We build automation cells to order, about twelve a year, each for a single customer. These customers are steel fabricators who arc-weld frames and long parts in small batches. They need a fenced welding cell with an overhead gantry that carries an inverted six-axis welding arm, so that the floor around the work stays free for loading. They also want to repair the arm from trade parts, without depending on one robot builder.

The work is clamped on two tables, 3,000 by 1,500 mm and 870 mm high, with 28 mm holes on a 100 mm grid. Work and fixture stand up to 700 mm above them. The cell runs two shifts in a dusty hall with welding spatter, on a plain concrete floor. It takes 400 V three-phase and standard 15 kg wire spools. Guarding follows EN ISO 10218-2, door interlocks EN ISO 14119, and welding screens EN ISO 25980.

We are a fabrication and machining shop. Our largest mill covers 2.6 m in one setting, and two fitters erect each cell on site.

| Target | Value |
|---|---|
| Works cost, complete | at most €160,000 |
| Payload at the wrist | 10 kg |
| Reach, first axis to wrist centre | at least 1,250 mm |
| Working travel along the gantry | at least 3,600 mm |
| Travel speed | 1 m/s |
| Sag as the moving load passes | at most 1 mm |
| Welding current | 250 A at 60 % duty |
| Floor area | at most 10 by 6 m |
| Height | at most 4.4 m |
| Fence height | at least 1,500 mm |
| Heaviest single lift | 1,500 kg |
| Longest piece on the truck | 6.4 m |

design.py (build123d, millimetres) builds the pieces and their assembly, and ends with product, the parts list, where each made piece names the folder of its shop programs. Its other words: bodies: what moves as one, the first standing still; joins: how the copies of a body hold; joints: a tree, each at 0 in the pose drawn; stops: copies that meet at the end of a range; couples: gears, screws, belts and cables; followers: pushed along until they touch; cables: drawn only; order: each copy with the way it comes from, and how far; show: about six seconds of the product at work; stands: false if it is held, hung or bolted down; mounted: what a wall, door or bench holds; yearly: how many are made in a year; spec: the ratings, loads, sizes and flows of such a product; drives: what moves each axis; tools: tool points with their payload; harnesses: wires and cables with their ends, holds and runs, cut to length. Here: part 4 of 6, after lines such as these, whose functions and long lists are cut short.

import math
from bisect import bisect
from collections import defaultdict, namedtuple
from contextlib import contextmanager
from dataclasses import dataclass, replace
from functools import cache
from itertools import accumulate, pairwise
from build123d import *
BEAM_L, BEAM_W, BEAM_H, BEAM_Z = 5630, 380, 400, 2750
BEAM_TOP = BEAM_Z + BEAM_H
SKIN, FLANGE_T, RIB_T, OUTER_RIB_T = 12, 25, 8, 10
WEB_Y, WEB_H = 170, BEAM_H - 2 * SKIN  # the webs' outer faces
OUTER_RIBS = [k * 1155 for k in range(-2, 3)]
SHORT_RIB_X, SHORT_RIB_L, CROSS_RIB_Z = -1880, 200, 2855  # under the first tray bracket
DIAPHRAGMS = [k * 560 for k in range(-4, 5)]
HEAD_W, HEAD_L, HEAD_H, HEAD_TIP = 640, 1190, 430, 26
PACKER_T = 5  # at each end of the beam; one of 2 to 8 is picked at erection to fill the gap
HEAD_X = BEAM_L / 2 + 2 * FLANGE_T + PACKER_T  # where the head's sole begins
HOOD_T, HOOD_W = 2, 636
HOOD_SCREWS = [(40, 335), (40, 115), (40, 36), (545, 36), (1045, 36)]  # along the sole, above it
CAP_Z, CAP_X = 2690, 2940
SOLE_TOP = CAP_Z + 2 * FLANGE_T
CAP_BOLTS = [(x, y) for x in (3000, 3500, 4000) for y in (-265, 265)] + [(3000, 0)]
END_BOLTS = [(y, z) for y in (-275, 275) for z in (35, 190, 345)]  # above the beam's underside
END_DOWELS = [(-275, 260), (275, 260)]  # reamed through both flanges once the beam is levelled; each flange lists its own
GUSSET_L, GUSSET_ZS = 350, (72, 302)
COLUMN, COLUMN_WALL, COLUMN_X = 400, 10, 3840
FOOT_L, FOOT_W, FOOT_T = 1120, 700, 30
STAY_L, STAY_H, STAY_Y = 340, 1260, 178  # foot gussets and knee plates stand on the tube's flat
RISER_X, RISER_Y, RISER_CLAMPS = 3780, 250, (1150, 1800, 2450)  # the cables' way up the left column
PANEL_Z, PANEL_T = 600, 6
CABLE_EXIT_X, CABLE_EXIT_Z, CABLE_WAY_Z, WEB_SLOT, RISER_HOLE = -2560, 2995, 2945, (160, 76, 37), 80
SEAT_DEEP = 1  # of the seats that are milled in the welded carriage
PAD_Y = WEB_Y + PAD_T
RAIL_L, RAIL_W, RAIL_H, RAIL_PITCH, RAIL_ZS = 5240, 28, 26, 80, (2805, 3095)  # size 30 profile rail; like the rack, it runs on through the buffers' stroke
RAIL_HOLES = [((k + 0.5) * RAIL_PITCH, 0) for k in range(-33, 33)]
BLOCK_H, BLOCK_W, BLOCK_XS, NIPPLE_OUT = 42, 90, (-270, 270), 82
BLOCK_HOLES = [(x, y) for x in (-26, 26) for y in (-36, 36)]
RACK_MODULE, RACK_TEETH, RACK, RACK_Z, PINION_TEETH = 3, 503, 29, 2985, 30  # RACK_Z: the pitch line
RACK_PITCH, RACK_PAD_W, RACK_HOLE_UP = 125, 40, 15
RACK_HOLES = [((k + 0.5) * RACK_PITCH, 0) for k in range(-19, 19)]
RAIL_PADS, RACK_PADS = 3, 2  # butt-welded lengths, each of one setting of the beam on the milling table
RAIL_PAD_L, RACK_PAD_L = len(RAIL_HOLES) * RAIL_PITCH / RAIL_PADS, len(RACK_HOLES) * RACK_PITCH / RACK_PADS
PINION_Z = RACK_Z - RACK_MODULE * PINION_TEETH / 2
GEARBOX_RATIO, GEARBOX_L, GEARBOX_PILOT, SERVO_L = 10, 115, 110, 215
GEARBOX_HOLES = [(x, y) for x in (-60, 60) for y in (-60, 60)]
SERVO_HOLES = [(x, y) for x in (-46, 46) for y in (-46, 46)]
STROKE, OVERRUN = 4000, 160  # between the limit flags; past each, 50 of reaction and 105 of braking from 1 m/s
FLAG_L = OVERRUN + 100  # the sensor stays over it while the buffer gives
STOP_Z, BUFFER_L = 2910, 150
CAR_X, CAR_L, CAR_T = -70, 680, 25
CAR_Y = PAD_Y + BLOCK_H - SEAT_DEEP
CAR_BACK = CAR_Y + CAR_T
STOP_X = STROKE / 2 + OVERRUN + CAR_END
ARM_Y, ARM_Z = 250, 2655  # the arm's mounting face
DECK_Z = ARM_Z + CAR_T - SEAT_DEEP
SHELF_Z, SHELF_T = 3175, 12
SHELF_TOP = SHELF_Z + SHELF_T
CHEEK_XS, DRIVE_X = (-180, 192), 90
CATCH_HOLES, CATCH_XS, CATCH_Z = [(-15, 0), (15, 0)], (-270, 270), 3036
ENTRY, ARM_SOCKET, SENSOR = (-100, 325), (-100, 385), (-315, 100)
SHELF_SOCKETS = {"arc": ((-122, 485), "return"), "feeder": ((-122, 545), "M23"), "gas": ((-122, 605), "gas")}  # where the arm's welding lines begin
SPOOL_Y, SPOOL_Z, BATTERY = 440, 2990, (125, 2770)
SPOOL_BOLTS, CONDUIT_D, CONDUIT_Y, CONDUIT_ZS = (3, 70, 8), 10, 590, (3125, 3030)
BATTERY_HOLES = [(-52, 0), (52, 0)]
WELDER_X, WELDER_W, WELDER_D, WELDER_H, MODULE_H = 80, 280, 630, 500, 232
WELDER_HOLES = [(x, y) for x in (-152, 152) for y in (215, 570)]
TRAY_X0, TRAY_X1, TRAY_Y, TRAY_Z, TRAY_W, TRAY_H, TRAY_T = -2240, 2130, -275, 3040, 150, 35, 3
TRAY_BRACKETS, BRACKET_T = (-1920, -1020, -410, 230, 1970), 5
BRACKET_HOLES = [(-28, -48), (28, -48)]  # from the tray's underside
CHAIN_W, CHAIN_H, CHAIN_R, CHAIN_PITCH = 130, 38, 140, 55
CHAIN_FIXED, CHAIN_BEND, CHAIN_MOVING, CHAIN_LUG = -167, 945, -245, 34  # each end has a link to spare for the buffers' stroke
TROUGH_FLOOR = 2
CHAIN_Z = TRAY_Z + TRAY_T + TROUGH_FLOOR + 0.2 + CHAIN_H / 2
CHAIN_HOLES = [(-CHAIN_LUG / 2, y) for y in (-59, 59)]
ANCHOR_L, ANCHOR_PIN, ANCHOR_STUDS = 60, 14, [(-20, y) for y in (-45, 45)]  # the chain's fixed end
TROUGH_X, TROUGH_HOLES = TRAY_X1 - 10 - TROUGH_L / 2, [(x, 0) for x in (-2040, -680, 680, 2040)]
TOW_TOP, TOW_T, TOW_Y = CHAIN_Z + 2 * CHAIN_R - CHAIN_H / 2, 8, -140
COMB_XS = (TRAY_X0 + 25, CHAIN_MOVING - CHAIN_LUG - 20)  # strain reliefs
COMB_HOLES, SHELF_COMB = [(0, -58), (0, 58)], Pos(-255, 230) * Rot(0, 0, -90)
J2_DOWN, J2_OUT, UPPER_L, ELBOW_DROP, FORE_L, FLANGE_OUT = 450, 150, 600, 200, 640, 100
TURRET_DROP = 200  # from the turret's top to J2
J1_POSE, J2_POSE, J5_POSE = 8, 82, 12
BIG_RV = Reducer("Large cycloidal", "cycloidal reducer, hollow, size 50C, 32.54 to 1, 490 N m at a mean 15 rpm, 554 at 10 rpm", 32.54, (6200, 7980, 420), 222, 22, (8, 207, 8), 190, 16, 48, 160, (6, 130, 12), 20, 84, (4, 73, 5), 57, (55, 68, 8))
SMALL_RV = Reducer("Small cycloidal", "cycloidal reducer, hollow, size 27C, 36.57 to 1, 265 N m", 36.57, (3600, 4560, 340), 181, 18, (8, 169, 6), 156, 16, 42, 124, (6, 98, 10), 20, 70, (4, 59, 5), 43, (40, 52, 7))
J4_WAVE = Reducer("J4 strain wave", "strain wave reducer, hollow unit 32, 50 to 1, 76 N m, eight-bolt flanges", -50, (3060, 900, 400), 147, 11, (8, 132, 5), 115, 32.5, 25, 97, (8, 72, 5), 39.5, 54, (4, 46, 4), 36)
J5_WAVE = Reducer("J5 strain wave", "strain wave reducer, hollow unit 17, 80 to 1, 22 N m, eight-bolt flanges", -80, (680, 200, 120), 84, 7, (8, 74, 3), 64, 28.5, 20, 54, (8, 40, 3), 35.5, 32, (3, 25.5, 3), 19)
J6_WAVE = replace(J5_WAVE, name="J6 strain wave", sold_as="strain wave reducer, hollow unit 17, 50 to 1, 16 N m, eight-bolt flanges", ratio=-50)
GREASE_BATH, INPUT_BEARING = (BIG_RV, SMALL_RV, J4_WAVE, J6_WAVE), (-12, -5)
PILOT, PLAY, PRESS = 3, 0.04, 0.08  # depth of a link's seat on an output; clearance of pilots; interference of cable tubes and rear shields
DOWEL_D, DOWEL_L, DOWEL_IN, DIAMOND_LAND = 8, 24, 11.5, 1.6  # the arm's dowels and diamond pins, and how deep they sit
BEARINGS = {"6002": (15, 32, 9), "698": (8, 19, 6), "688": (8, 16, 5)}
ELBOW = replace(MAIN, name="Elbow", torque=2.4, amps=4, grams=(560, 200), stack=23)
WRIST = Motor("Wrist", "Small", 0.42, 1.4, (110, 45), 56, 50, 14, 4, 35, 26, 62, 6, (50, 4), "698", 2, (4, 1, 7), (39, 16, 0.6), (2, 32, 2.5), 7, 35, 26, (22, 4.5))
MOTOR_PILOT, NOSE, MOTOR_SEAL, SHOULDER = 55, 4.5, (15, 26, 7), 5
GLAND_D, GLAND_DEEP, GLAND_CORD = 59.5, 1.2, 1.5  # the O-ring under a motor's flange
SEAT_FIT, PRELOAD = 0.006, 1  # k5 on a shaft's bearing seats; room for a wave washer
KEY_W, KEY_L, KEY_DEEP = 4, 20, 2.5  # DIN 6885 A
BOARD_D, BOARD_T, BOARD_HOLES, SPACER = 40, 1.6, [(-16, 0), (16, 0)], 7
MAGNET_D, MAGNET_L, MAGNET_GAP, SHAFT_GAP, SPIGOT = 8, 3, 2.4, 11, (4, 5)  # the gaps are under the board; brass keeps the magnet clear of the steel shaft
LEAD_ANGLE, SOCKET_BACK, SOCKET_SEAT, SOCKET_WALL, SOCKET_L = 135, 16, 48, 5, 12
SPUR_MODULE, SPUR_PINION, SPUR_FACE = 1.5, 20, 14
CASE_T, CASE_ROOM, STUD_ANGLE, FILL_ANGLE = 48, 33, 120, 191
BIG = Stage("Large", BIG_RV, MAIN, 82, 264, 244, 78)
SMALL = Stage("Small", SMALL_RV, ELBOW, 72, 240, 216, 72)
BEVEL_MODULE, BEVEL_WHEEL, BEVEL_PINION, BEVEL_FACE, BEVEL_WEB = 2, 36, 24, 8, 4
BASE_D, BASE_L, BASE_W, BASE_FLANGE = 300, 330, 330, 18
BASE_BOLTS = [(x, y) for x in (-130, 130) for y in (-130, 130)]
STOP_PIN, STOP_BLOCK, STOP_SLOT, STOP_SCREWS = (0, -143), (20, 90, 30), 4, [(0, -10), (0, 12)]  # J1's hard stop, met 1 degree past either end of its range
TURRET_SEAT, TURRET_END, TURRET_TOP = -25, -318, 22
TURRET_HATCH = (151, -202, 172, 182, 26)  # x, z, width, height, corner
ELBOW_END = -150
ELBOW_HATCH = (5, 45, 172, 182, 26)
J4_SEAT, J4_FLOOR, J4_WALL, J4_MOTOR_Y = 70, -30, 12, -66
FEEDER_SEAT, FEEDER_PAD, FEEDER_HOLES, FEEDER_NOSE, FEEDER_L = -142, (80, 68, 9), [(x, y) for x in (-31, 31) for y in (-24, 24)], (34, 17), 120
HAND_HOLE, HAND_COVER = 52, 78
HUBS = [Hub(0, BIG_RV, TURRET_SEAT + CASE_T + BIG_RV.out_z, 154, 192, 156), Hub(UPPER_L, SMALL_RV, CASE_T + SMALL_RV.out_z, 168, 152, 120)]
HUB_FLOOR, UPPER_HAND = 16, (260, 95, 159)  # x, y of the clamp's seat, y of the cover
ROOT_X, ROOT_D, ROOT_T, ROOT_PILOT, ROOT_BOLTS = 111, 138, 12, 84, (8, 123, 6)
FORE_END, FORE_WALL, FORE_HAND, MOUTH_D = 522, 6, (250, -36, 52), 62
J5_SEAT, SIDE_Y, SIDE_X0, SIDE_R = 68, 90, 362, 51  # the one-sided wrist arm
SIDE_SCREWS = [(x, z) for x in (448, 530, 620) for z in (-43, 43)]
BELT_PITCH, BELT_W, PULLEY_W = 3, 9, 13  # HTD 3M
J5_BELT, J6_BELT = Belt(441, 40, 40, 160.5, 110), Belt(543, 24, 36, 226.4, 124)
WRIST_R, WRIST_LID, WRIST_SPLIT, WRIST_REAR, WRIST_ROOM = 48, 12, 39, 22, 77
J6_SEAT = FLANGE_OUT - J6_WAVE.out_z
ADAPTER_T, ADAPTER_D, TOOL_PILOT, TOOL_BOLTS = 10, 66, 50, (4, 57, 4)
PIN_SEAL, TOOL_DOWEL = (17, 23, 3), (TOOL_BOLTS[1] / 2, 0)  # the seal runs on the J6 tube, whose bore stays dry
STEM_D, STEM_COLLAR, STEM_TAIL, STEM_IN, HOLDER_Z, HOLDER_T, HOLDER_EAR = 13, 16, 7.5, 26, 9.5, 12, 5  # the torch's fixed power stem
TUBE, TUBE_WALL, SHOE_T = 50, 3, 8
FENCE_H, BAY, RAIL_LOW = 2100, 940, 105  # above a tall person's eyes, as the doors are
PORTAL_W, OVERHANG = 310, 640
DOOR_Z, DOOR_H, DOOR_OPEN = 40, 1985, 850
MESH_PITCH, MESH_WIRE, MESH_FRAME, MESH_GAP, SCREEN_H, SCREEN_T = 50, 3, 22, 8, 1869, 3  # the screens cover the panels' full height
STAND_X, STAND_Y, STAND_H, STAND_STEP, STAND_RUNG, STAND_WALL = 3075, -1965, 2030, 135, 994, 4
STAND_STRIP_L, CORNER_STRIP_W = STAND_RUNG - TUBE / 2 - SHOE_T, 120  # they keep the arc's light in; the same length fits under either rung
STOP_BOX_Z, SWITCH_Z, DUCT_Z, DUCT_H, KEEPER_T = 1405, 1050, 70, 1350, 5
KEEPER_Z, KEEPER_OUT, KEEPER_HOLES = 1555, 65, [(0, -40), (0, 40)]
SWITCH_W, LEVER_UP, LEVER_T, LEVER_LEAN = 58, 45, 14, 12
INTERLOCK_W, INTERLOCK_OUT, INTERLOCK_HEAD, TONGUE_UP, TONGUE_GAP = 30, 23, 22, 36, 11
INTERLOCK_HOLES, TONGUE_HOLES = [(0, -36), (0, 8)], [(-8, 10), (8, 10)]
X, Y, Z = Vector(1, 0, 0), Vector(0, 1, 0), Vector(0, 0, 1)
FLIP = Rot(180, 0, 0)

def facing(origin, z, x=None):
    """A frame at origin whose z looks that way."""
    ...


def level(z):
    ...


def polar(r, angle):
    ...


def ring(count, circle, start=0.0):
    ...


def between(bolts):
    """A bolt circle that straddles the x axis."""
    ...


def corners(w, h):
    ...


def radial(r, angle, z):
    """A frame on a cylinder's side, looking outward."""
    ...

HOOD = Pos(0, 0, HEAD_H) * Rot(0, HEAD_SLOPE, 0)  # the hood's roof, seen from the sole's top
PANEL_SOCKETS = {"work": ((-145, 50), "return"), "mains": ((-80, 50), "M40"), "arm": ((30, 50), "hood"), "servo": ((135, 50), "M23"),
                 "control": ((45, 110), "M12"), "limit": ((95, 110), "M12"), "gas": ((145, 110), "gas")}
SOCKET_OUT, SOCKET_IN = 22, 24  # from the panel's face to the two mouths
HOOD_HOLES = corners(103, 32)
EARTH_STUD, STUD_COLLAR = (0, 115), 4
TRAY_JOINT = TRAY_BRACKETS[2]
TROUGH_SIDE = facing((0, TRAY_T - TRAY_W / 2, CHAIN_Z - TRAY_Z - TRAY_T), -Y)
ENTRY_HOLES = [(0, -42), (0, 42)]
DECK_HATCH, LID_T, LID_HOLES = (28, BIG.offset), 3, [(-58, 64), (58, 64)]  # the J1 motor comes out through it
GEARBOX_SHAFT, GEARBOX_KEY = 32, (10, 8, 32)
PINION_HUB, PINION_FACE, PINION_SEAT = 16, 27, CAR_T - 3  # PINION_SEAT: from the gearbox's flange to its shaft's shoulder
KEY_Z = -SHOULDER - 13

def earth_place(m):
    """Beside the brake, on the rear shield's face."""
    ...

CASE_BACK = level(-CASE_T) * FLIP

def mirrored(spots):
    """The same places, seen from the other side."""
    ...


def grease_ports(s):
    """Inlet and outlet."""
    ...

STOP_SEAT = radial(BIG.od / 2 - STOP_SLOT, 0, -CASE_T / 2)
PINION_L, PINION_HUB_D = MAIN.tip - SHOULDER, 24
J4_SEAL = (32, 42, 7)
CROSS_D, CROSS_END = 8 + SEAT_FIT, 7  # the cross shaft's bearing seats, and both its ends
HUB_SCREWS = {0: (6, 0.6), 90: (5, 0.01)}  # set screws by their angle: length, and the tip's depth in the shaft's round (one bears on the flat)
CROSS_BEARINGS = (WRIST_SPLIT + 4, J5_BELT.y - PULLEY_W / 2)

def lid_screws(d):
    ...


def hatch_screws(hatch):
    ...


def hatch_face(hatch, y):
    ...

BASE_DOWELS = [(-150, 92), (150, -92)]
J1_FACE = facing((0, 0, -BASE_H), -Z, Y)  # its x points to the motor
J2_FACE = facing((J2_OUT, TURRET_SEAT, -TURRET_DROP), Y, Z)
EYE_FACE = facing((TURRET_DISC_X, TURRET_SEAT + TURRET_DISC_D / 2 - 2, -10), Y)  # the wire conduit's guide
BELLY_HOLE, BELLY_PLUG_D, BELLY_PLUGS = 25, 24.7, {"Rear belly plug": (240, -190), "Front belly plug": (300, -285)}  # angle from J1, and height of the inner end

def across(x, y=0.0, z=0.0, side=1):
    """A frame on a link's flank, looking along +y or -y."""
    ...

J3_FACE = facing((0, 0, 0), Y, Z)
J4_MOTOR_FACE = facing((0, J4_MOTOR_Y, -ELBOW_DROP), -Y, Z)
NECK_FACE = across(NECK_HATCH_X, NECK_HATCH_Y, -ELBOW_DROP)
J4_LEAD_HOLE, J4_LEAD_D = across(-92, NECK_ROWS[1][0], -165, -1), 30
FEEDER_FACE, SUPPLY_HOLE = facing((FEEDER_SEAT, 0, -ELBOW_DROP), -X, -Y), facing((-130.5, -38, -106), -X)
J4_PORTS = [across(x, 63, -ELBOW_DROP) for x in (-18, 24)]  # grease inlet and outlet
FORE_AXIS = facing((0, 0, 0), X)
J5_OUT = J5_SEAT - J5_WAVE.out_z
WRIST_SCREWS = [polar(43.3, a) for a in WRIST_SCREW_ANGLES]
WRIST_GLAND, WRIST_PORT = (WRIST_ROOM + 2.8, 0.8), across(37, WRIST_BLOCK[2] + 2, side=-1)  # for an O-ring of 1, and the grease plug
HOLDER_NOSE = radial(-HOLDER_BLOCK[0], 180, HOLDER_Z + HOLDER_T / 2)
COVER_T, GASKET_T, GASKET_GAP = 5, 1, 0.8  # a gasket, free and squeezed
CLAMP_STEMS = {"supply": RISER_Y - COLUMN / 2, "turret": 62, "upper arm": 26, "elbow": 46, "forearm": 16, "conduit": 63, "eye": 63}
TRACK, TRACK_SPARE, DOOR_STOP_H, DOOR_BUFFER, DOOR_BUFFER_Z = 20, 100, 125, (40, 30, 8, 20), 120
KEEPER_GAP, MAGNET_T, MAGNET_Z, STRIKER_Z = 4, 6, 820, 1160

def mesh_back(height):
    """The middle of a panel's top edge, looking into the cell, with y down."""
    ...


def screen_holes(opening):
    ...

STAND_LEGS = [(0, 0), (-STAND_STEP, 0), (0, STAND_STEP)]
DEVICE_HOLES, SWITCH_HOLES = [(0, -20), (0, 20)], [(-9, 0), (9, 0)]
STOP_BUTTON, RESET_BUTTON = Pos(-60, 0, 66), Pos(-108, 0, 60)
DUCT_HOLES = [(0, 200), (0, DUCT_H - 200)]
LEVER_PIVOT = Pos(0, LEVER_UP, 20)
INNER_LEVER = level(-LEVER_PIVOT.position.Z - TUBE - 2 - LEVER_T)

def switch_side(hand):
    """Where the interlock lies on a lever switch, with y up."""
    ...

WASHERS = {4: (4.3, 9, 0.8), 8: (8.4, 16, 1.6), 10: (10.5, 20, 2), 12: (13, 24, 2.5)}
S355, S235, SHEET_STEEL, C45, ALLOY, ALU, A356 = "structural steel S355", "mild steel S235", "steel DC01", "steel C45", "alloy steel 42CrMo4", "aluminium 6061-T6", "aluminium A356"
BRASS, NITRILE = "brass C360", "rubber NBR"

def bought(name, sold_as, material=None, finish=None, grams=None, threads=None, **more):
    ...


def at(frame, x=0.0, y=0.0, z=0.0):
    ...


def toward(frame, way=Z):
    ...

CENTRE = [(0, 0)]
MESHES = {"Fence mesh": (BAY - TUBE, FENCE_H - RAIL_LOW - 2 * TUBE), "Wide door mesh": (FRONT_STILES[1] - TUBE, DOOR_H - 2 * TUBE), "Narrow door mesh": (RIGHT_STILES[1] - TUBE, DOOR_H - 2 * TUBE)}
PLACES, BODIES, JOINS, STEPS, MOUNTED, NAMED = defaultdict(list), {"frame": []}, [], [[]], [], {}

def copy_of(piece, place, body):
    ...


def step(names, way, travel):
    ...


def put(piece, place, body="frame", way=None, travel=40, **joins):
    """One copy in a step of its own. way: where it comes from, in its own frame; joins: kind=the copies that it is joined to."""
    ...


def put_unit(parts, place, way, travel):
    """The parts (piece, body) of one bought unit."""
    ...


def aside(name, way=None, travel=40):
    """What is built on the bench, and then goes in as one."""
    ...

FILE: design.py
def screws(m, length, face, spots, body="frame", kind="Screw", singly=False):
    """Those on rails, rack, carriage and arm go in with medium thread locker."""
    standard = {"Screw": "ISO4762", "Button screw": "ISO7380", "Set screw": "ISO4026"}[kind]
    piece = bought(f"{kind} M{m}x{length}", f"{standard} M{m}x{length}", finish="blackened steel")
    names = [copy_of(piece, face * Pos(*spot), body) for spot in spots]
    for together in [[name] for name in names] if singly else [names]:
        step(together, toward(face), length + 2)


def washers(m, face, spots, body):
    """Under screws in oversize holes or on soft metal. Returns the face that the heads bear on."""
    step([copy_of(bought(f"Washer M{m}", f"ISO7089 M{m}"), face * Pos(*spot), body) for spot in spots], toward(face), 5)
    return face * level(WASHERS[m][2])


def nuts(face, spots):
    step([copy_of(bought("Nut M6", "ISO4032 M6"), face * Pos(*spot), "frame") for spot in spots], toward(face), 12)

def diamond_pin(face, spot, body, seat):
    """Pushed in by hand with retaining compound, its lands across the line to the face's middle."""
    piece = bought("Diamond pin", f"straight diamond locating pin {DOWEL_D} e8 x {DOWEL_L}, hardened and ground", "bearing steel", "ground steel", 8)
    put(piece, face * Pos(*spot, -DOWEL_IN) * Rot(0, 0, math.degrees(math.atan2(spot[1], spot[0]))), body, Z, 15, glue=seat)


def pin_pair(face, spots, body, seat):
    """A pressed dowel locates, and the diamond pin opposite it only clocks."""
    put(bought(f"Dowel {DOWEL_D}x{DOWEL_L}", f"ISO2338 {DOWEL_D}x{DOWEL_L}"), face * Pos(*spots[0], -DOWEL_IN), body, Z, 15, press=seat)
    diamond_pin(face, spots[1], body, seat)


def bearing(size, place, inner_body, outer_body, way, travel):
    """Returns the inner ring, which is pressed on its shaft; the outer one is a push fit."""
    return put_unit([(bought(f"Bearing {size} {which}", f"BEARING {size}"), body) for which, body in (("inner", inner_body), ("outer", outer_body))], place, way, travel)[0]


def wave_washer(size, place, body, way):
    """Behind the outer ring of the bearing that stands at place."""
    name = bought(f"Wave washer {size}", f"wave spring washer for bearing {size}, 2.5 free, {PRELOAD} fitted", "spring steel", "blackened steel", BEARINGS[size][1] ** 2 / 1000)
    put(name, place * level(BEARINGS[size][2]), body, way, 45)


def o_ring(d, cord, place, body):
    put(bought(f"O ring {d:g}", f"ORING {d:g}x{cord}"), place, body)
    STEPS[-1][-1]["in_place"] = "opened"  # stretched over its seat


def lip_seal(size, place, body, seat, way, rubber=NITRILE):
    name = "x".join(map(str, size))
    put(bought(f"Lip seal {name}", f"radial shaft seal {name.replace('x', ' x ')}", rubber, "black rubber", size[0] / 3), place, body, way, 16, press=seat)


def grease_plug(face, body):
    put(bought("Bonded seal", "bonded seal M8, 8.7 x 14 x 1, nitrile, 400 bar", "steel", "zinc steel", 0.7), face, body, Z, 5)
    screws(8, 10, face * level(1), CENTRE, body, "Button screw")


def bulkhead(kind, face, wall, body):
    if kind == "hood":
        name = put("Arm socket", face, body, Z, SOCKET_IN + 4)
        screws(4, 12, face * level(4), HOOD_HOLES, body)
        return name
    name = put(f"Bulkhead {kind}", face, body, Z, SOCKET_IN + 4)
    put(f"Bulkhead nut {kind}", face * level(-wall) * FLIP, body, Z, SOCKET_IN)
    return name


def cable_clamp(where, face, along, body):
    """Returns the hold that it gives a harness."""
    place = facing(face.position, toward(face), along)
    return {"by": put(f"Cable clamp {where}", place, body, Z, 10), "at": at(place, z=CLAMP_STEMS[where]), "along": list(along)}


CONDUIT_WAY = []


def guide_conduit(where, face, along, body):
    hold = cable_clamp(where, face, along, body)
    CONDUIT_WAY.append([body, hold["at"], hold["along"]])


def upright(x, y, z, way=X):
    """The frame of a plate that stands across y, centred on that y, with its outline's x that way and its y up."""
    return facing((x, y, z), way.cross(Z), way) * level(-SKIN / 2)


ENDS = (Location(), Rot(0, 0, 180))  # right, left
PANEL = Pos(-COLUMN_X, COLUMN / 2, PANEL_Z)
RISER_HOLDS = []


def erect_column(end, side):
    with aside(f"{side} column", Z):
        foot = put("Base plate", end * Pos(COLUMN_X, 0, 0))
        tube = put("Column", Pos(*at(end, COLUMN_X, 0, FOOT_T)), way=Z, weld=foot)
        cap = put("Riser cap plate" if side == "left" else "Cap plate", end * Pos(COLUMN_X, 0, CAP_Z), way=Z, weld=tube)
        for y in (SKIN / 2 - STAY_Y, STAY_Y - SKIN / 2):
            put("Knee plate", end * upright(COLUMN_X - COLUMN / 2, y, CAP_Z, -X), way=X, weld=[tube, cap])
            for way in (X, -X):
                put("Foot gusset", end * upright(COLUMN_X + way.X * COLUMN / 2, y, FOOT_T, way), way=X, weld=[tube, foot])
        if side == "left":
            put("Socket panel", PANEL, way=Y, weld=tube)
    MOUNTED.append(foot)
    with aside(f"{side} head", Z):
        sole = put("Head sole", end * Pos(HEAD_X, 0, CAP_Z + FLANGE_T))
        flange = put("Head flange", end * facing((HEAD_X - FLANGE_T, 0, BEAM_Z), X), way=-Z, weld=sole)
        for y in (-1, 1):
            put("Head rib", end * upright(HEAD_X, y * (HOOD_W / 2 - HOOD_T - SKIN / 2), SOLE_TOP), way=Y, weld=[sole, flange])
    screws(20, 50, end * level(CAP_Z) * FLIP, CAP_BOLTS, singly=True)
    return flange


def far_face(x, y, z):
    """On the beam's far side, looking away from it, with y up."""
    return facing((x, y, z), Y, -X)


def weld_beam():
    middle = BEAM_Z + BEAM_H / 2
    low = put("Beam chord", level(BEAM_Z))
    far = put("Far web", upright(0, WEB_Y - SKIN / 2, middle), way=Y, weld=low)
    for z in RAIL_ZS:
        put("Long rib", facing((0, WEB_Y - SKIN, z), -Y), way=Z, weld=far)
    for x in DIAPHRAGMS:
        put("Diaphragm", facing((x - RIB_T / 2, 0, middle), X), way=-X, travel=70, weld=[low, far])
    near = put("Near web", upright(0, SKIN / 2 - WEB_Y, middle), way=Z, weld=low)
    top = put("Beam chord", level(BEAM_TOP - SKIN), way=Z, weld=[near, far])
    for x in OUTER_RIBS:
        put("Outer rib", facing((x, -WEB_Y, middle), -Y, Z), way=Z, weld=near)
    put("Short rib", facing((SHORT_RIB_X, -WEB_Y, BEAM_Z + SKIN + SHORT_RIB_L / 2), -Y, Z), way=Z, weld=near)
    put("Cross rib", facing(((SHORT_RIB_X + OUTER_RIBS[1]) / 2, -WEB_Y, CROSS_RIB_Z), -Y), way=Z, weld=near)
    for z in RAIL_ZS:
        for k in range(RAIL_PADS):
            put("Rail pad", far_face((k - (RAIL_PADS - 1) / 2) * RAIL_PAD_L, WEB_Y, z), way=Z, weld=far)
    for k in range(RACK_PADS):
        put("Rack pad", far_face(DRIVE_X + (k - (RACK_PADS - 1) / 2) * RACK_PAD_L, WEB_Y, RACK_Z + RACK_HOLE_UP), way=Z, weld=far)
    for end in ENDS:
        flange = put("Beam flange", end * facing((BEAM_L / 2, 0, BEAM_Z), X), way=Z, weld=[low, top, near, far])
        side = toward(end, X)[0]
        for gusset, web, y in (("Flange gusset", near, -1), ("Far gusset", far, 1)):
            for z in GUSSET_ZS:
                put(gusset, facing((side * BEAM_L / 2, y * WEB_Y, BEAM_Z + z), Z * (-side * y), X * -side) * level(-SKIN / 2), way=Y, weld=[web, flange])
        bracket = put("Buffer bracket", facing((side * (STOP_X + BUFFER_L + FLANGE_T / 2) - FLANGE_T / 2, WEB_Y, STOP_Z), X), way=X, weld=far)
        put("Buffer gusset", facing((side * (STOP_X + BUFFER_L + FLANGE_T), WEB_Y, STOP_Z), Z * side, X * side) * level(-SKIN / 2), way=Y, weld=[far, bracket])
        put("Limit flag", Pos(SENSOR[0] + side * (STROKE + FLAG_L) / 2, SENSOR[1], BEAM_TOP), way=Z, weld=top)
    put("Spatter guard", Pos(0, BEAM_W / 2 - 28, BEAM_Z - 4), way=-Z, weld=low)


CAR = Pos(CAR_X, 0, 0)
DRIVE = far_face(CAR_X + DRIVE_X, CAR_BACK, PINION_Z)
SERVO_AT = DRIVE * level(GEARBOX_L) * Rot(0, 0, -90)
PINION_TURN = Rot(0, 0, 90 + 180 / PINION_TEETH - math.degrees(CAR_X / (RACK_MODULE * PINION_TEETH / 2)))  # a gap meets the rack's middle tooth
SPOOL = facing((CAR_X + CHEEK_XS[1] + SKIN, SPOOL_Y, SPOOL_Z), X)
WELDER_AT = CAR * Pos(WELDER_X, 0, SHELF_TOP)
ARM_SOCKET_AT = CAR * Pos(*ARM_SOCKET, SHELF_TOP) * Rot(0, 0, 90)
BATTERY_AT = far_face(CAR_X + BATTERY[0], CAR_BACK, BATTERY[1])


def build_portal():
    flanges = [erect_column(end, side) for end, side in zip(ENDS, ("right", "left"))]
    with aside("beam", Z, 480):
        weld_beam()
    for end, flange in zip(ENDS, flanges):
        face = end * facing((BEAM_L / 2, 0, BEAM_Z), -X, -Y)
        put("Flange packer", face * level(-FLANGE_T - PACKER_T), way=Y, travel=480)
        for spot in END_DOWELS:
            put(bought("Dowel 16x50", "ISO2338 16x50"), face * Pos(*spot, -48), way=Z, travel=55, press=flange)
        screws(20, 50, face, END_BOLTS, singly=True)
    for z in RAIL_ZS:
        put("Profile rail", far_face(0, PAD_Y, z), way=Z)
        screws(8, 30, far_face(0, PAD_Y + RAIL_H - 12, z), RAIL_HOLES)
        for x in BLOCK_XS:
            put("Guide block", far_face(CAR_X + x, PAD_Y, z) * Rot(0, 0, 180 * (x > 0)), "carriage", X, RAIL_L / 2 - abs(CAR_X + x) + 50)
    put("Rack", far_face(DRIVE_X, PAD_Y, RACK_Z), way=Z)
    screws(8, 35, far_face(DRIVE_X, PAD_Y + RACK - 9, RACK_Z + RACK_HOLE_UP), RACK_HOLES)
    for side in (-1, 1):
        put("Buffer", facing((side * (STOP_X + BUFFER_L), CAR_Y, STOP_Z), X * -side), way=Z, travel=25)
    for lane, (spot, kind) in PANEL_SOCKETS.items():
        NAMED[lane] = bulkhead(kind, PANEL * Pos(*spot, PANEL_T), PANEL_T, "frame")
    put("Earth stud", PANEL * Pos(*EARTH_STUD, PANEL_T), way=Z, travel=12)
    RISER_HOLDS.extend(cable_clamp("supply", facing((-RISER_X, COLUMN / 2, z), Y), Z, "frame") for z in RISER_CLAMPS)
    put("Riser bush", Pos(-RISER_X, RISER_Y, CAP_Z) * FLIP, way=Z, travel=30, glue="Riser cap plate-1")
    put("Edge trim", across(CABLE_EXIT_X, -WEB_Y, CABLE_EXIT_Z, -1), way=Z, travel=18, snap="Near web-1")
    with aside("tray", -Y):
        tray = put("Chain tray", Pos(0, TRAY_Y, TRAY_Z))
        feed = put("Feed tray", Pos(0, TRAY_Y, TRAY_Z), way=-X, weld=tray)
        for x in TRAY_BRACKETS:
            put("Tray bracket", Pos(x, -WEB_Y, TRAY_Z - BRACKET_T), way=-Z, weld=[feed] * (x <= TRAY_JOINT) + [tray] * (x >= TRAY_JOINT))
    for x in TRAY_BRACKETS:
        screws(8, 16, facing((x, -WEB_Y - BRACKET_T, TRAY_Z), -Y), BRACKET_HOLES)


def build_carriage():
    with aside("carriage weldment", Y, 500):
        back = put("Carriage plate", facing((CAR_X, CAR_BACK, DECK_Z), -Y), "carriage")
        deck = put("Carriage deck", Pos(CAR_X, ARM_Y, ARM_Z - SEAT_DEEP), "carriage", -Z, weld=back)
        shelf = put("Shelf", CAR * level(SHELF_Z), "carriage", Z, weld=back)
        for piece, x in zip(("Feeder cheek", "Spool cheek"), CHEEK_XS):
            put(piece, facing((CAR_X + x, CAR_BACK, DECK_Z), X), "carriage", X, weld=[back, deck, shelf], travel=400)
            put("Deck gusset", facing((CAR_X + x, CAR_Y, DECK_Z), X), "carriage", -X, weld=[back, deck])
        for side in (-1, 1):
            put("Buffer striker", facing((CAR_X + side * CAR_L / 2, CAR_Y, STOP_Z), X * side), "carriage", Z, weld=back)
        post = put("Tow post", upright(CAR_X, TOW_Y, SHELF_TOP), "carriage", Y, weld=shelf)
        put("Tow plate", Pos(CAR_X, TRAY_Y, TOW_TOP - TOW_T), "carriage", Z, weld=post)
        for x in CATCH_XS:
            put("Drop catch", far_face(CAR_X + x, CAR_Y, CATCH_Z), "carriage", -Z)
            screws(10, 40, far_face(CAR_X + x, CAR_BACK, CATCH_Z), CATCH_HOLES, "carriage")
    for x in BLOCK_XS:
        for z in RAIL_ZS:
            screws(10, 40, far_face(CAR_X + x, CAR_BACK, z), BLOCK_HOLES, "carriage")
    with aside("travel drive", Y, 90):
        step([copy_of("Gearbox housing", DRIVE, "carriage"), copy_of("Gearbox output", DRIVE * PINION_TURN, "travel pinion"), copy_of("Gearbox input", SERVO_AT * level(-GEARBOX_L), "travel rotor")], None, 0)
        pinion = DRIVE * PINION_TURN * level(-PINION_SEAT - PINION_HUB - PINION_FACE)
        put("Travel pinion", pinion, "travel pinion", -Z, 50)
        screws(8, 10, pinion * radial(GEARBOX_SHAFT / 2 + 9.99, 90, PINION_FACE + PINION_HUB / 2), CENTRE, "travel pinion", "Set screw")
    screws(8, 30, washers(8, DRIVE * level(12), GEARBOX_HOLES, "carriage"), GEARBOX_HOLES, "carriage", singly=True)
    put_unit([("Travel motor", "carriage"), ("Travel motor rotor", "travel rotor")], SERVO_AT, Z, 60)
    screws(8, 25, SERVO_AT * level(12), SERVO_HOLES, "carriage")
    with aside("welder", Z):
        step([copy_of("Welder module", WELDER_AT, "carriage"), *[copy_of(piece, WELDER_AT * level(MODULE_H), "carriage") for piece in ("Power source", "Welder handles")]], None, 0)
    screws(8, 16, WELDER_AT * level(4), WELDER_HOLES, "carriage")
    NAMED["arm socket"] = bulkhead("hood", ARM_SOCKET_AT, SHELF_T, "carriage")
    for line, (spot, kind) in SHELF_SOCKETS.items():
        NAMED[f"{line} socket"] = bulkhead(kind, CAR * Pos(*spot, SHELF_TOP), SHELF_T, "carriage")
    put("Limit sensor", CAR * Pos(*SENSOR, SHELF_TOP), "carriage", Z, 22)
    put("Spool hub", SPOOL, "carriage", Z, 15)
    screws(8, 25, washers(8, SPOOL * level(-SKIN) * FLIP, ring(*SPOOL_BOLTS[:2]), "carriage"), ring(*SPOOL_BOLTS[:2]), "carriage")
    put("Wire spool", SPOOL * level(12), "carriage", Z, 130)
    put("Spool nut", SPOOL * level(115), "carriage", Z, 20)
    for x, z, out, along in zip((CHEEK_XS[1] + SKIN, CHEEK_XS[0]), CONDUIT_ZS, (X, -X), (Y, -Z)):
        guide_conduit("conduit", facing((CAR_X + x, CONDUIT_Y, z), out), along, "carriage")
    put("Battery box", BATTERY_AT, "carriage", Z)
    screws(6, 18, BATTERY_AT * level(4), BATTERY_HOLES, "carriage")
    entry = CAR * Pos(*ENTRY, DECK_Z)
    put("Cable entry", entry, "carriage", Z)
    screws(6, 30, entry * level(18), ENTRY_HOLES, "carriage")
    trough, anchor = Pos(TROUGH_X, TRAY_Y, TRAY_Z + TRAY_T), Pos(CHAIN_FIXED, TRAY_Y, TRAY_Z)
    step([copy_of("Energy chain", across(0, TRAY_Y, CHAIN_Z, -1), "carriage"), copy_of("Chain trough", trough, "frame"), copy_of("Chain anchor", anchor * level(TRAY_T + TROUGH_FLOOR), "frame")], Z, 60)
    nuts(anchor * FLIP, ANCHOR_STUDS)
    screws(6, 12, Pos(CHAIN_MOVING, TRAY_Y, TOW_TOP + 4), CHAIN_HOLES, "carriage")
    screws(4, 8, trough * TROUGH_SIDE * level(TRAY_T), TROUGH_HOLES, kind="Button screw")
    for place, body in ((Pos(COMB_XS[0], TRAY_Y, TRAY_Z + TRAY_T), "frame"), (Pos(COMB_XS[1], TRAY_Y, TOW_TOP), "carriage"), (CAR * level(SHELF_TOP) * SHELF_COMB, "carriage")):
        put("Strain relief", place, body, Z)
        screws(6, 50, place * level(CHAIN_H), COMB_HOLES, body)
    nuts(Pos(COMB_XS[0], TRAY_Y, TRAY_Z) * FLIP, COMB_HOLES)


BASE = Pos(CAR_X, ARM_Y, ARM_Z)
TURRET = BASE * level(TURRET_DROP - J2_DOWN) * Rot(0, 0, J1_POSE)
UPPER = TURRET * Pos(J2_OUT, 0, -TURRET_DROP) * Rot(0, 90 + J2_POSE, 0)
ELBOW_AT = UPPER * Pos(UPPER_L, 0, 0) * Rot(0, -90 - J2_POSE, 0)
FORE = ELBOW_AT * level(-ELBOW_DROP)
FEEDER = ELBOW_AT * FEEDER_FACE
WRIST_AT = FORE * Pos(FORE_L, 0, 0) * Rot(0, -J5_POSE, 0)
TORCH = WRIST_AT * FORE_AXIS * level(FLANGE_OUT + ADAPTER_T)
MOTORS, REDUCERS, HOLDS = {}, {}, {}
Fitted = namedtuple("Fitted", "motor place body stator rotor brake board cap socket mouth earth")


def build_motor(axis, m, place, body, phase=0.0, socket_angle=0.0):
    """A servo motor on the bench; phase turns its shaft, socket_angle its rear end."""
    spin, shaft_at, rear = f"{axis} rotor", place * Rot(0, 0, phase), place * Rot(0, 0, socket_angle)
    housing = put(f"{m.name} motor housing", place, body)
    stator = put(f"{m.name} motor stator", rear * level(m.stack_z), body, Z, m.shield_z, glue=housing)
    with aside(f"{axis} armature", toward(place), m.brake_z + m.tip):
        shaft = put(f"{m.name} motor shaft", shaft_at, spin)
        rotor = put(f"{m.name} motor rotor", shaft_at * level(m.stack_z), spin, Z, m.board_z, glue=shaft)
        for z, way in ((m.lip, -Z), (m.shield_z, Z)):
            JOINS.append([bearing(m.bearing, place * level(z), spin, body, way, 50), shaft, "press"])
    wave_washer(m.bearing, place * level(m.shield_z), body, Z)
    put(f"{m.frame} rear shield", rear * level(m.shield_z), body, Z, 50, press=housing)
    earth = put("Earth screw", rear * level(m.brake_z) * earth_place(m), body, Z, 8)
    if m.frame == "Large":
        lip_seal(MOTOR_SEAL, place * level(MOTOR_SEAL[2] - NOSE) * FLIP, body, housing, Z, "rubber FKM")
        STEPS[-1][-1]["travel"] = 40
        o_ring(MOTOR_PILOT, GLAND_CORD, place * level(-GLAND_CORD / 2), body)
        put(bought("Key", f"parallel key DIN 6885 A {KEY_W} x {KEY_W} x {KEY_L}", C45, "bright steel", 2.4), shaft_at * facing((m.end_d / 2 - KEY_DEEP, 0, KEY_Z), X), spin, Z, 6)
    brake, _ = put_unit([(f"{m.frame} brake body", body), (f"{m.frame} brake disc", spin)], rear * level(m.brake_z), Z, 35)
    PLACES[f"{m.frame} brake disc"][-1] = shaft_at * level(m.brake_z)
    screws(m.brake_bolts[2], 25 if m.frame == "Large" else 16, rear * level(m.brake_z + 0.75 * m.brake[1]), ring(*m.brake_bolts[:2], 90), body)
    holder = put("Magnet holder", place * level(m.board_z - SHAFT_GAP), spin, Z, 12, glue=shaft)
    put(bought("Encoder magnet", f"MAGNET {MAGNET_D}x{MAGNET_L}"), place * level(m.board_z - MAGNET_GAP - MAGNET_L), spin, Z, 5, glue=holder)
    for spot in BOARD_HOLES:
        put(bought("Board spacer", f"spacer sleeve 2.7 x 5 x {SPACER}", "brass", "brass", 0.8), rear * Pos(*spot, m.board_z - SPACER), body, Z, 10)
    board = put("Encoder board", rear * level(m.board_z), body, Z, 10)
    screws(2.5, 16, rear * level(m.board_z + BOARD_T), BOARD_HOLES, body)
    cap_at = rear * level(m.cap_z)
    with aside(f"{axis} cap", toward(place), m.cap_l):
        cap = put(f"{m.frame} motor cap", cap_at, body)
        if m.frame == "Large":
            seat = cap_at * radial(SOCKET_SEAT, 0, m.cap_l - SOCKET_BACK)
            socket, mouth = put("Large motor socket", seat, body, Z, 12), seat * level(SOCKET_L)
            put("Socket nut", seat * level(-SOCKET_WALL) * FLIP, body, Z, 12)
        else:
            socket, mouth = put("Small motor socket", cap_at * level(m.cap_l), body, Z, 8, snap=cap), cap_at * level(m.cap_l + 3)
    for angle in (0, 180):
        screws(3, 6, cap_at * radial(m.od / 2, angle, m.shield[2] / 2), CENTRE, body, "Button screw")
    MOTORS[axis] = Fitted(m, rear, body, stator, rotor, brake, board, cap, socket, mouth, earth)


def fit_reducer(axis, r, place, body, link, way=None, travel=0):
    names = [copy_of(f"{r.name} {part}", place, owner) for part, owner in (("housing", body), ("output", link), ("input", f"{axis} input"))]
    bearings = [copy_of(f"{r.name} {shaft} bearing", place, body) for shaft in ("output", "input")]
    step(names + bearings, way and toward(place, way), travel)
    JOINS.extend([ring_, names[0], "press"] for ring_ in bearings)
    if r in GREASE_BATH:
        o_ring(r.body - 3, 2, place * level(-8.4), body)
    REDUCERS[axis] = (r, place, body, link, *names)


def clock_output(r, place):
    """Turns the last output to where its link stands."""
    PLACES[f"{r.name} output"][-1] = place * level(-r.out_z)


def build_stage(axis, s, face, body, link, output, socket_angle, case=None, clamp=None):
    """A main joint: gear case, cable tube, reducer, spur pair and motor, which go onto the casting's face as one."""
    r, seat = s.reducer, face * level(CASE_T)
    back = seat * CASE_BACK
    with aside(f"{axis} drive", toward(face), 165):
        case = put(case or f"{s.name} gear case", seat, body)
        tube = put(f"{s.name} cable tube", seat * level(-CASE_ROOM), body, Z, 55, press=case)
        pin_pair(back, mirrored(s.dowels), body, case)
        with aside(f"{axis} reducer", toward(face), 90):
            fit_reducer(axis, r, seat, body, link)
            clock_output(r, output)
            wheel_at = seat * level(PILOT - r.in_z - SPUR_FACE)
            wheel = put(f"{s.name} centre gear", wheel_at, f"{axis} input", -Z, 10)
            screws(5, 14, wheel_at * level(6) * FLIP, ring(*r.in_bolts[:2]), f"{axis} input")
        screws(r.bolts[2], 40 if s is BIG else 30, seat * level(r.flange), between(r.bolts), body)
        lip_seal(r.seal, seat * level(r.out_z - 4) * FLIP, link, REDUCERS[axis][5], -Z)
        for mouth in (back, seat * level(r.out_z - 1)) * (s is BIG):  # the harness hangs on these edges
            put("Tube bush", mouth, body, Z, 12, press=tube)
        motor, phase = back * Pos(s.offset, 0), 180 / SPUR_PINION
        with aside(f"{axis} motor", toward(motor), 40):
            build_motor(axis, s.motor, motor, body, phase, socket_angle)
            pinion_at = motor * Rot(0, 0, phase) * level(-s.motor.tip)
            NAMED[f"{axis} gears"] = [put("Motor pinion", pinion_at, f"{axis} rotor", -Z, 30), wheel]
            screws(5, 6, pinion_at * radial(s.motor.end_d / 2 + 5.99, 90, PINION_L - 6), CENTRE, f"{axis} rotor", "Set screw")
        screws(6, 18, motor * level(s.motor.flange), corners(s.motor.bolts[0], s.motor.bolts[0]), body, singly=True)
        for port in grease_ports(s):
            grease_plug(seat * port, body)
        if clamp:
            HOLDS[body] = cable_clamp(body, back * Pos(*polar(s.stud, STUD_ANGLE)), toward(back, polar(-1, clamp)), body)
    screws(8, 65, seat, s.screws, body)


def pin_output(axis, face):
    """The pilot centres the link, one pin clocks it, and the screws' friction carries the torque. Nothing is pressed against the output's bearing."""
    r, _, _, link, _, output, _ = REDUCERS[axis]
    diamond_pin(face, polar(r.out_bolts[1] / 2, -90), link, output)


def output_screws(r, length, face, body):
    """Hard washers (300 HV) keep the casting under 100 MPa at a preload of 30 kN for M12 and 21 kN for M10."""
    spots, m = ring(*r.out_bolts[:2]), r.out_bolts[2]
    screws(m, length, washers(m, face, spots, body), spots, body)


def build_main_axes():
    with aside("base with J1", -Z):
        base = put("Arm base", BASE, "carriage")
        pin_pair(BASE, BASE_DOWELS, "carriage", base)
        build_stage("J1", BIG, BASE * J1_FACE, "carriage", "turret", TURRET * FLIP, 225, case="Base gear case")
        stop = PLACES["Base gear case"][0] * STOP_SEAT
        put("Stop block", stop, "carriage", Z, 10)
        screws(10, 40, stop * level(STOP_BLOCK[2] - 10), STOP_SCREWS, "carriage")
    screws(16, 40, BASE * level(1 - BASE_FLANGE) * FLIP, BASE_BOLTS, "carriage")
    pin_output("J1", TURRET * FLIP)
    with aside("turret with stop screw", -Z):
        turret = put("Turret", TURRET, "turret")
        screws(16, 25, TURRET * level(PILOT), [STOP_PIN], "turret")
    output_screws(BIG_RV, 45, TURRET * level(-TURRET_TOP) * FLIP, "turret")
    for piece in BELLY_PLUGS:
        put(piece, TURRET, "turret", -Z, 130, glue=turret)
    guide_conduit("eye", TURRET * EYE_FACE, -Z, "turret")
    outputs = [UPPER * across(hub.x, hub.seat) for hub in HUBS]
    build_stage("J2", BIG, TURRET * J2_FACE, "turret", "upper arm", outputs[0], 180, clamp=STUD_ANGLE - 25)
    pin_output("J2", outputs[0])
    put("Upper arm", UPPER, "upper arm", Y)
    output_screws(BIG_RV, 40, outputs[0] * level(HUB_FLOOR), "upper arm")
    HOLDS["upper arm"] = cable_clamp("upper arm", UPPER * across(*UPPER_HAND[:2]), toward(UPPER, X), "upper arm")
    with aside("elbow with J3 and J4", toward(ELBOW_AT, -Y)):
        elbow = put("Elbow housing", ELBOW_AT, "elbow")
        build_stage("J3", SMALL, ELBOW_AT * J3_FACE, "elbow", "upper arm", outputs[1], 180, clamp=STUD_ANGLE + 30)
        pin_output("J3", outputs[1])
        build_j4(elbow)
    output_screws(SMALL_RV, 35, outputs[1] * level(HUB_FLOOR), "upper arm")


def build_j4(elbow):
    r, apex = J4_WAVE, FORE * FORE_AXIS
    seat, motor = apex * level(J4_SEAT), ELBOW_AT * J4_MOTOR_FACE
    put("J4 cable tube", apex * level(J4_FLOOR), "elbow", Z, 120, press=elbow)
    with aside("J4 reducer", toward(seat), 110):
        fit_reducer("J4", r, seat, "elbow", "forearm")
        wheel = put("J4 bevel wheel", apex, "J4 input", -Z, 10)
        screws(4, 12, seat * level(-r.in_z - 4) * FLIP, ring(*r.in_bolts[:2]), "J4 input")
    screws(5, 20, seat * level(r.flange), between(r.bolts), "elbow")
    with aside("J4 motor", toward(motor), 45):
        build_motor("J4", ELBOW, motor, "elbow", 180 / BEVEL_PINION, 30)
        pinion_at = motor * Rot(0, 0, 180 / BEVEL_PINION) * level(J4_MOTOR_Y)
        NAMED["J4 gears"] = [put("J4 bevel pinion", pinion_at, "J4 rotor", -Z, 30), wheel]
        screws(5, 6, pinion_at * radial(ELBOW.end_d / 2 + 5.99, 90, -J4_MOTOR_Y - SHOULDER - 6), CENTRE, "J4 rotor", "Set screw")
    screws(6, 18, motor * level(ELBOW.flange), corners(ELBOW.bolts[0], ELBOW.bolts[0]), "elbow", singly=True)
    put("Lead grommet", ELBOW_AT * J4_LEAD_HOLE, "elbow", Z, 14, snap=elbow)
    put("Supply grommet", ELBOW_AT * SUPPLY_HOLE, "elbow", Z, 14, snap=elbow)
    for port in J4_PORTS:
        grease_plug(ELBOW_AT * port, "elbow")
    put("Wire feeder", FEEDER, "elbow", Z, 25)
    screws(6, 18, FEEDER * level(8), FEEDER_HOLES, "elbow")


def lock_hub(place, z, body):
    for angle, (length, deep) in HUB_SCREWS.items():
        screws(3, length, place * radial(CROSS_END / 2 + length - deep, angle, z), CENTRE, body, "Set screw")


def fit_pulley(teeth, place, body, way):
    name = put(f"Pulley {teeth}T", place, body, way, 40)
    lock_hub(place, PULLEY_W / 2 + 3, body)
    return name

def build_forearm():
    root = FORE * FORE_AXIS * level(J4_SEAT + J4_WAVE.out_z)
    disc = put("Forearm root", root, "forearm", Z)
    screws(5, 20, root * level(8 + PILOT), ring(*J4_WAVE.out_bolts[:2]), "forearm")
    lip_seal(J4_SEAL, root * level(16 + PILOT) * FLIP, "forearm", disc, -Z)
    tube = put("Forearm", FORE, "forearm", X)
    screws(6, 30, FORE * FORE_AXIS * level(ROOT_X + ROOT_T), between(ROOT_BOLTS), "forearm", singly=True)
    HOLDS["forearm"] = cable_clamp("forearm", FORE * across(*FORE_HAND[:2]), toward(FORE, X), "forearm")
    put("Mouth grommet", FORE * FORE_AXIS * level(FORE_END), "forearm", Z, 12, snap=tube)
    j5, cross, j6 = FORE * across(FORE_L, J5_SEAT, side=-1), WRIST_AT * across(0), WRIST_AT * FORE_AXIS
    fit_reducer("J5", J5_WAVE, j5, "forearm", "wrist", Z, 45)
    clock_output(J5_WAVE, cross * level(J5_OUT) * FLIP)
    screws(3, 16, j5 * level(J5_WAVE.flange), between(J5_WAVE.bolts), "forearm")
    with aside("wrist plate with bearing", toward(j5), 20):
        put("Wrist plate", cross, "wrist")
        inner = bearing("688", cross * level(CROSS_BEARINGS[0]), "cross shaft", "wrist", Z, 12)
    screws(3, 12, cross * level(WRIST_SPLIT + 3) * FLIP, ring(*J5_WAVE.out_bolts[:2]), "wrist")
    shaft_at = cross * Rot(0, 0, 180 / BEVEL_WHEEL)
    shaft = put("Cross shaft", shaft_at, "cross shaft", Z, 90, press=inner)
    pulley_at = FORE * across(FORE_L, J5_BELT.y)
    with aside("J5 pulley with bearing", toward(cross), 45):
        driven = put("J5 input pulley", pulley_at, "J5 input")
        wave_washer("688", cross * level(CROSS_BEARINGS[1]), "J5 input", -Z)
        JOINS.append([bearing("688", cross * level(CROSS_BEARINGS[1]), "cross shaft", "J5 input", -Z, 12), shaft, "press"])
    screws(3, 10, pulley_at * level(PULLEY_W / 2 - 9), ring(*J5_WAVE.in_bolts[:2]), "J5 input")
    wheel = put("J6 bevel wheel", shaft_at, "cross shaft", -Z, 20)
    lock_hub(shaft_at, 32, "cross shaft")
    o_ring(WRIST_ROOM, 1, cross * level(WRIST_SPLIT - 0.5), "wrist")
    with aside("wrist body with stem", toward(WRIST_AT, -Y)):
        wrist = put("Wrist body", WRIST_AT, "wrist")
        put(bought("Pin seal", "radial shaft seal {} x {} x {}".format(*PIN_SEAL), "rubber FKM", "black rubber", 1.5), j6 * level(WRIST_REAR), "wrist", -Z, 6, press=wrist)
        put("Stem holder", j6, "wrist", -X)
        put("Torch stem", j6, "wrist", -Z, 130)
        screws(4, 5, j6 * HOLDER_NOSE * level(-PLAY), CENTRE, "wrist", "Set screw")
    screws(4, 40, cross * level(WRIST_LID - HOLDER_EAR) * FLIP, WRIST_SCREWS[::4], "wrist")
    screws(4, 35, cross * level(WRIST_LID) * FLIP, WRIST_SCREWS[1:-1], "wrist")
    grease_plug(WRIST_AT * WRIST_PORT, "wrist")
    with aside("J6 reducer", toward(j6), 60):
        fit_reducer("J6", J6_WAVE, j6 * level(J6_SEAT), "wrist", "tool")
        NAMED["J6 gears"] = [wheel, put("J6 bevel pinion", j6, "J6 input", -Z, 10)]
        screws(3, 10, j6 * level(J6_SEAT - J6_WAVE.in_z - 4) * FLIP, ring(*J6_WAVE.in_bolts[:2]), "J6 input")
    screws(3, 16, j6 * level(J6_SEAT + J6_WAVE.flange), between(J6_WAVE.bolts), "wrist")
    with aside("tool flange with tube", toward(j6), FLANGE_OUT):
        flange = put("Tool flange", j6 * level(FLANGE_OUT), "tool")
        put("J6 tube", j6 * level(FLANGE_OUT), "tool", -Z, 15, press=flange)
    screws(3, 10, j6 * level(FLANGE_OUT + ADAPTER_T - 6), ring(*J6_WAVE.out_bolts[:2]), "tool")
    put(bought("Dowel 3x8", "ISO2338 3x8"), TORCH * Pos(*TOOL_DOWEL, -4.5), "tool", Z, 8, press=flange)
    put("Welding torch", TORCH, "tool", Z, STEM_IN + 5)
    screws(4, 12, TORCH * level(6), between(TOOL_BOLTS), "tool")
    for axis, belt in (("J5", J5_BELT), ("J6", J6_BELT)):
        motor = FORE * across(FORE_L - belt.centres, SIDE_Y + WRIST.flange, side=-1)
        with aside(f"{axis} motor", toward(cross), 100):
            build_motor(axis, WRIST, motor, "forearm")
        spots = corners(WRIST.bolts[0], WRIST.bolts[0])
        screws(4, 16, washers(4, motor * FLIP, spots, "forearm"), spots, "forearm")
    for axis, belt in (("J5", J5_BELT), ("J6", J6_BELT)):
        if belt is J6_BELT:
            driven = fit_pulley(belt.driven, shaft_at * level(belt.y), "cross shaft", Z)
        NAMED[f"{axis} pulleys"] = [fit_pulley(belt.driver, FORE * across(FORE_L - belt.centres, belt.y, side=-1), f"{axis} rotor", -Z), driven]
        put(f"{axis} belt", FORE * across(FORE_L, belt.y), "forearm")
        STEPS[-1][-1]["in_place"] = "wound"  # the endless belt goes on together with the motor's pulley


def sealed_cover(piece, face, spots, body, travel=15):
    put(f"{piece} gasket", face, body, Z, travel)
    put(piece, face * level(GASKET_GAP), body, Z, travel)
    screws(4, 12, face * level(GASKET_GAP + COVER_T), spots, body, "Button screw")


def close_covers():
    lids = [("Shoulder cover", HUBS[0].d, UPPER * across(HUBS[0].x, HUBS[0].lid), "upper arm"), ("Elbow hub cover", HUBS[1].d, UPPER * across(HUBS[1].x, HUBS[1].lid), "upper arm"),
            ("Hand hole cover", HAND_COVER, UPPER * across(*UPPER_HAND[::2]), "upper arm"), ("Hand hole cover", HAND_COVER, ELBOW_AT * NECK_FACE, "elbow"),
            ("Hand hole cover", HAND_COVER, FORE * across(*FORE_HAND[::2]), "forearm")]
    for piece, d, face, body in lids:
        sealed_cover(piece, face, lid_screws(d), body)
    for face, body in ((TURRET * hatch_face(TURRET_HATCH, TURRET_END), "turret"), (ELBOW_AT * hatch_face(ELBOW_HATCH, ELBOW_END), "elbow")):
        sealed_cover("Motor hatch", face, hatch_screws(TURRET_HATCH), body)
    sealed_cover("Belt cover", FORE * across(0, SIDE_Y), SIDE_SCREWS, "forearm", 55)
    hatch = BASE * Pos(*DECK_HATCH, DECK_Z - ARM_Z)
    put("Deck lid", hatch, "carriage", Z, 15)
    screws(6, 12, hatch * level(LID_T), LID_HOLES, "carriage")
    for end in ENDS:
        sole = end * Pos(HEAD_X, 0, SOLE_TOP)
        put("Head hood", sole * HOOD, way=toward(HOOD.inverse()), travel=HEAD_H + 10)
        screws(8, 12, sole * across(0, -HOOD_W / 2, side=-1), HOOD_SCREWS, kind="Button screw")
        screws(8, 12, sole * across(0, HOOD_W / 2), mirrored(HOOD_SCREWS), kind="Button screw")


def fill_bay(kind, sill, height, posts, body):
    """A mesh panel; sill is the middle of the opening's lower edge, with -y the outside."""
    mesh_at = sill * facing((0, 0, 0), -Y)
    put(f"{kind} mesh", mesh_at, body, Z, weld=posts)  # only its lugs are welded
    return kind, mesh_at * mesh_back(height), body


def fit_screens(bays):
    for kind, back, body in bays:
        put(f"{kind} screen", back, body, Z)
        screws(6, 12, back * level(SCREEN_T), screen_holes(MESHES[f"{kind} mesh"][0]), body, "Button screw")
        STEPS[-1][-1]["travel"] = 40


def cap_tube(tube, face, body="frame"):
    put("Tube cap", face, body, Z, 10, weld=tube)
    return tube


def fence_post(place):
    shoe = put("Post shoe", place, way=Z)
    MOUNTED.append(shoe)
    under_portal = abs(place.position.Y) < HEAD_W / 2
    return cap_tube(put("Fence post", place * level(SHOE_T), way=X if under_portal else Z, travel=500, weld=shoe), place * level(FENCE_H))


@contextmanager
def fence_run(start, bays):
    """Along the frame's x, with the outside to its -y. Yields its posts for further welding; the screens go on last."""
    posts = [fence_post(start * Pos(k * BAY, 0)) for k in range(bays + 1)]
    for k, pair in enumerate(pairwise(posts)):
        for z in (RAIL_LOW + TUBE / 2, FENCE_H - TUBE / 2):
            put("Fence rail", start * facing((k * BAY + TUBE / 2, 0, z), X), way=-X, travel=60, weld=pair)
    panels = [fill_bay("Fence", start * Pos((k + 0.5) * BAY, 0, RAIL_LOW + TUBE), FENCE_H - RAIL_LOW - 2 * TUBE, pair, "frame") for k, pair in enumerate(pairwise(posts))]
    yield posts
    fit_screens(panels)


def plain_fence(start, bays):
    with fence_run(start, bays) as posts:
        return posts


def door_portal(post_at, post):
    """A second post inside the door, and the arm between their tops."""
    inner = fence_post(post_at * Pos(0, PORTAL_W) * Rot(0, 0, 180))
    return inner, put("Portal arm", post_at * facing((0, TUBE / 2, TOP_TUBE), Y), way=-Y, travel=60, weld=[post, inner])


DOORS, TERMINALS = {}, []
TOP_TUBE = FENCE_H - TUBE / 2
TONGUE_BACK = SWITCH_W / 2 + INTERLOCK_W + TONGUE_GAP - TUBE - MAGNET_T  # from the leading stile's middle


def hang_door(name, line, hand, stiles, post_at, arm):
    """line: the floor under the shut door's leading stile, with -y the outside; hand: the way along x in which it opens."""
    body, xs = f"{name.lower()} door", [hand * (DOOR_OPEN + x) for x in stiles]
    track_l = stiles[-1] + DOOR_OPEN + TRACK_SPARE
    track = put(f"{name} door track", line * Pos(hand * (track_l / 2 - 10), 0), way=Z)
    MOUNTED.append(track)
    stop_x = xs[-1] + hand * (TUBE / 2 + DOOR_BUFFER[1])
    put("Door stop", line * facing((stop_x, 0, TRACK + DOOR_STOP_H / 2), X * hand, Z), way=X, weld=track)
    buffer = put("Door buffer", line * facing((stop_x, 0, DOOR_BUFFER_Z), X * -hand), way=Z, travel=25)
    with aside(body, Z, TRACK):
        rail_at = lambda z: line * facing((min(xs) - TUBE / 2, 0, z), X)
        low = put(f"{name} door rail", rail_at(DOOR_Z + TUBE / 2), body)
        uprights = [put("Door stile", line * Pos(x, 0, DOOR_Z + TUBE), body, Z, weld=low) for x in xs]
        high = put(f"{name} door rail", rail_at(DOOR_Z + DOOR_H - TUBE / 2), body, Y, weld=uprights)
        for rail, place in zip((low, high), PLACES[f"{name} door rail"]):
            for face in (FLIP, level(stiles[-1] + TUBE)):
                cap_tube(rail, place * face, body)
        put("Door striker", line * facing((xs[0], 0, STRIKER_Z), Z * hand, X * -hand) * level(-KEEPER_T / 2), body, Y, weld=uprights[0])
        tongue = line * facing((xs[0] + hand * TONGUE_BACK, KEEPER_GAP - TUBE / 2 - INTERLOCK_OUT, SWITCH_Z + TONGUE_UP), X * -hand, Y * -hand)
        put("Tongue bracket", tongue * level(-KEEPER_T), body, Z, weld=uprights[0])
        for x in (xs[0] + hand * 120, xs[-1] - hand * 120):
            put("Door roller", line * Pos(x, 0), body, -Z, weld=low)
        fit_screens([fill_bay("Wide door" if abs(b - a) > BAY else "Narrow door", line * Pos((a + b) / 2, 0, DOOR_Z + TUBE), DOOR_H - 2 * TUBE, pair, body)
                     for (a, b), pair in zip(pairwise(xs), pairwise(uprights))])
        put("Door tongue", tongue, body, Z)
        screws(4, 8, tongue * level(2), TONGUE_HOLES, body, "Button screw")
    put("Door guide", line * Pos(at(line.inverse() * post_at)[0], 0, FENCE_H - TUBE), way=X * -hand, travel=60, weld=arm)
    DOORS[body] = (line, hand, uprights, buffer)


STAND = Pos(STAND_X, STAND_Y, 0)
STOP_BOX = STAND * across(0, -TUBE / 2, STOP_BOX_Z, -1)
SWITCHES = {"Front": STAND * across(-STAND_STEP, -TUBE / 2, SWITCH_Z, -1), "Side": STAND * facing((TUBE / 2, STAND_STEP, SWITCH_Z), X)}
DUCT = STAND * facing((TUBE / 2, 0, DUCT_Z), X)


def build_stand():
    with aside("stand", Z):
        foot = put("Stand plate", STAND)
        corner = cap_tube(put("Stand corner leg", STAND * level(SHOE_T), way=Z, weld=foot), STAND * level(STAND_H))
        for spot, turn, way in zip(STAND_LEGS[1:], (0, 90), (-X, Y)):
            leg = cap_tube(put("Stand door leg", STAND * Pos(*spot, SHOE_T) * Rot(0, 0, turn), way=Z, weld=foot), STAND * Pos(*spot, STAND_H))
            for z in (STAND_RUNG, STAND_H - TUBE / 2):
                put("Stand rung", STAND * facing(way * (TUBE / 2) + Z * z, way), way=X, travel=55, weld=[corner, leg])
                middle = way * (STAND_STEP / 2) + Z * (z - TUBE / 2 - STAND_STRIP_L / 2)
                put("Stand strip", STAND * facing(middle, way.cross(Z), Z) * level(-TUBE_WALL / 2), way=Z, weld=[corner, leg])
    MOUNTED.append(foot)
    for way, inward in ((-X, Y), (Y, -X)):
        keeper = STAND * facing(way * STAND_STEP + inward * (TUBE / 2) + Z * KEEPER_Z, inward, way)
        put("Door keeper", keeper, way=Z, travel=10)
        screws(6, 12, keeper * level(KEEPER_T), KEEPER_HOLES)
    step([copy_of("Stop box", STOP_BOX, "frame"), copy_of("Stop button", STOP_BOX * STOP_BUTTON, "frame"), copy_of("Reset button", STOP_BOX * RESET_BUTTON, "frame")], -Y, 20)
    screws(4, 10, STOP_BOX * level(4), DEVICE_HOLES)
    for place, hand, way in zip(SWITCHES.values(), (-1, 1), (-X, Y)):
        pivot, lever, side = place * LEVER_PIVOT * Rot(0, 0, -LEVER_LEAN * hand), f"{'front' if hand < 0 else 'side'} door lever", place * switch_side(hand)
        step([copy_of("Door switch", place, "frame"), copy_of("Door switch lever", pivot, lever)], toward(place), 75)
        screws(4, 45, place * level(38), SWITCH_HOLES)
        put("Inner lever", pivot * INNER_LEVER, lever, -Z, 20)
        screws(5, 6, pivot * INNER_LEVER * radial(10.99, -90, LEVER_T / 2), CENTRE, lever, "Set screw")
        put_unit([("Door interlock", "frame"), ("Interlock head", "frame")], side, Z, 20)
        screws(4, 35, side * level(INTERLOCK_W - 4), INTERLOCK_HOLES)
        put("Door magnet", STAND * facing(way * (STAND_STEP + TUBE / 2) + Z * MAGNET_Z, way), way=Z, travel=10)
    put("Cable duct", DUCT, way=Z)
    screws(4, 10, DUCT * level(2), DUCT_HOLES)
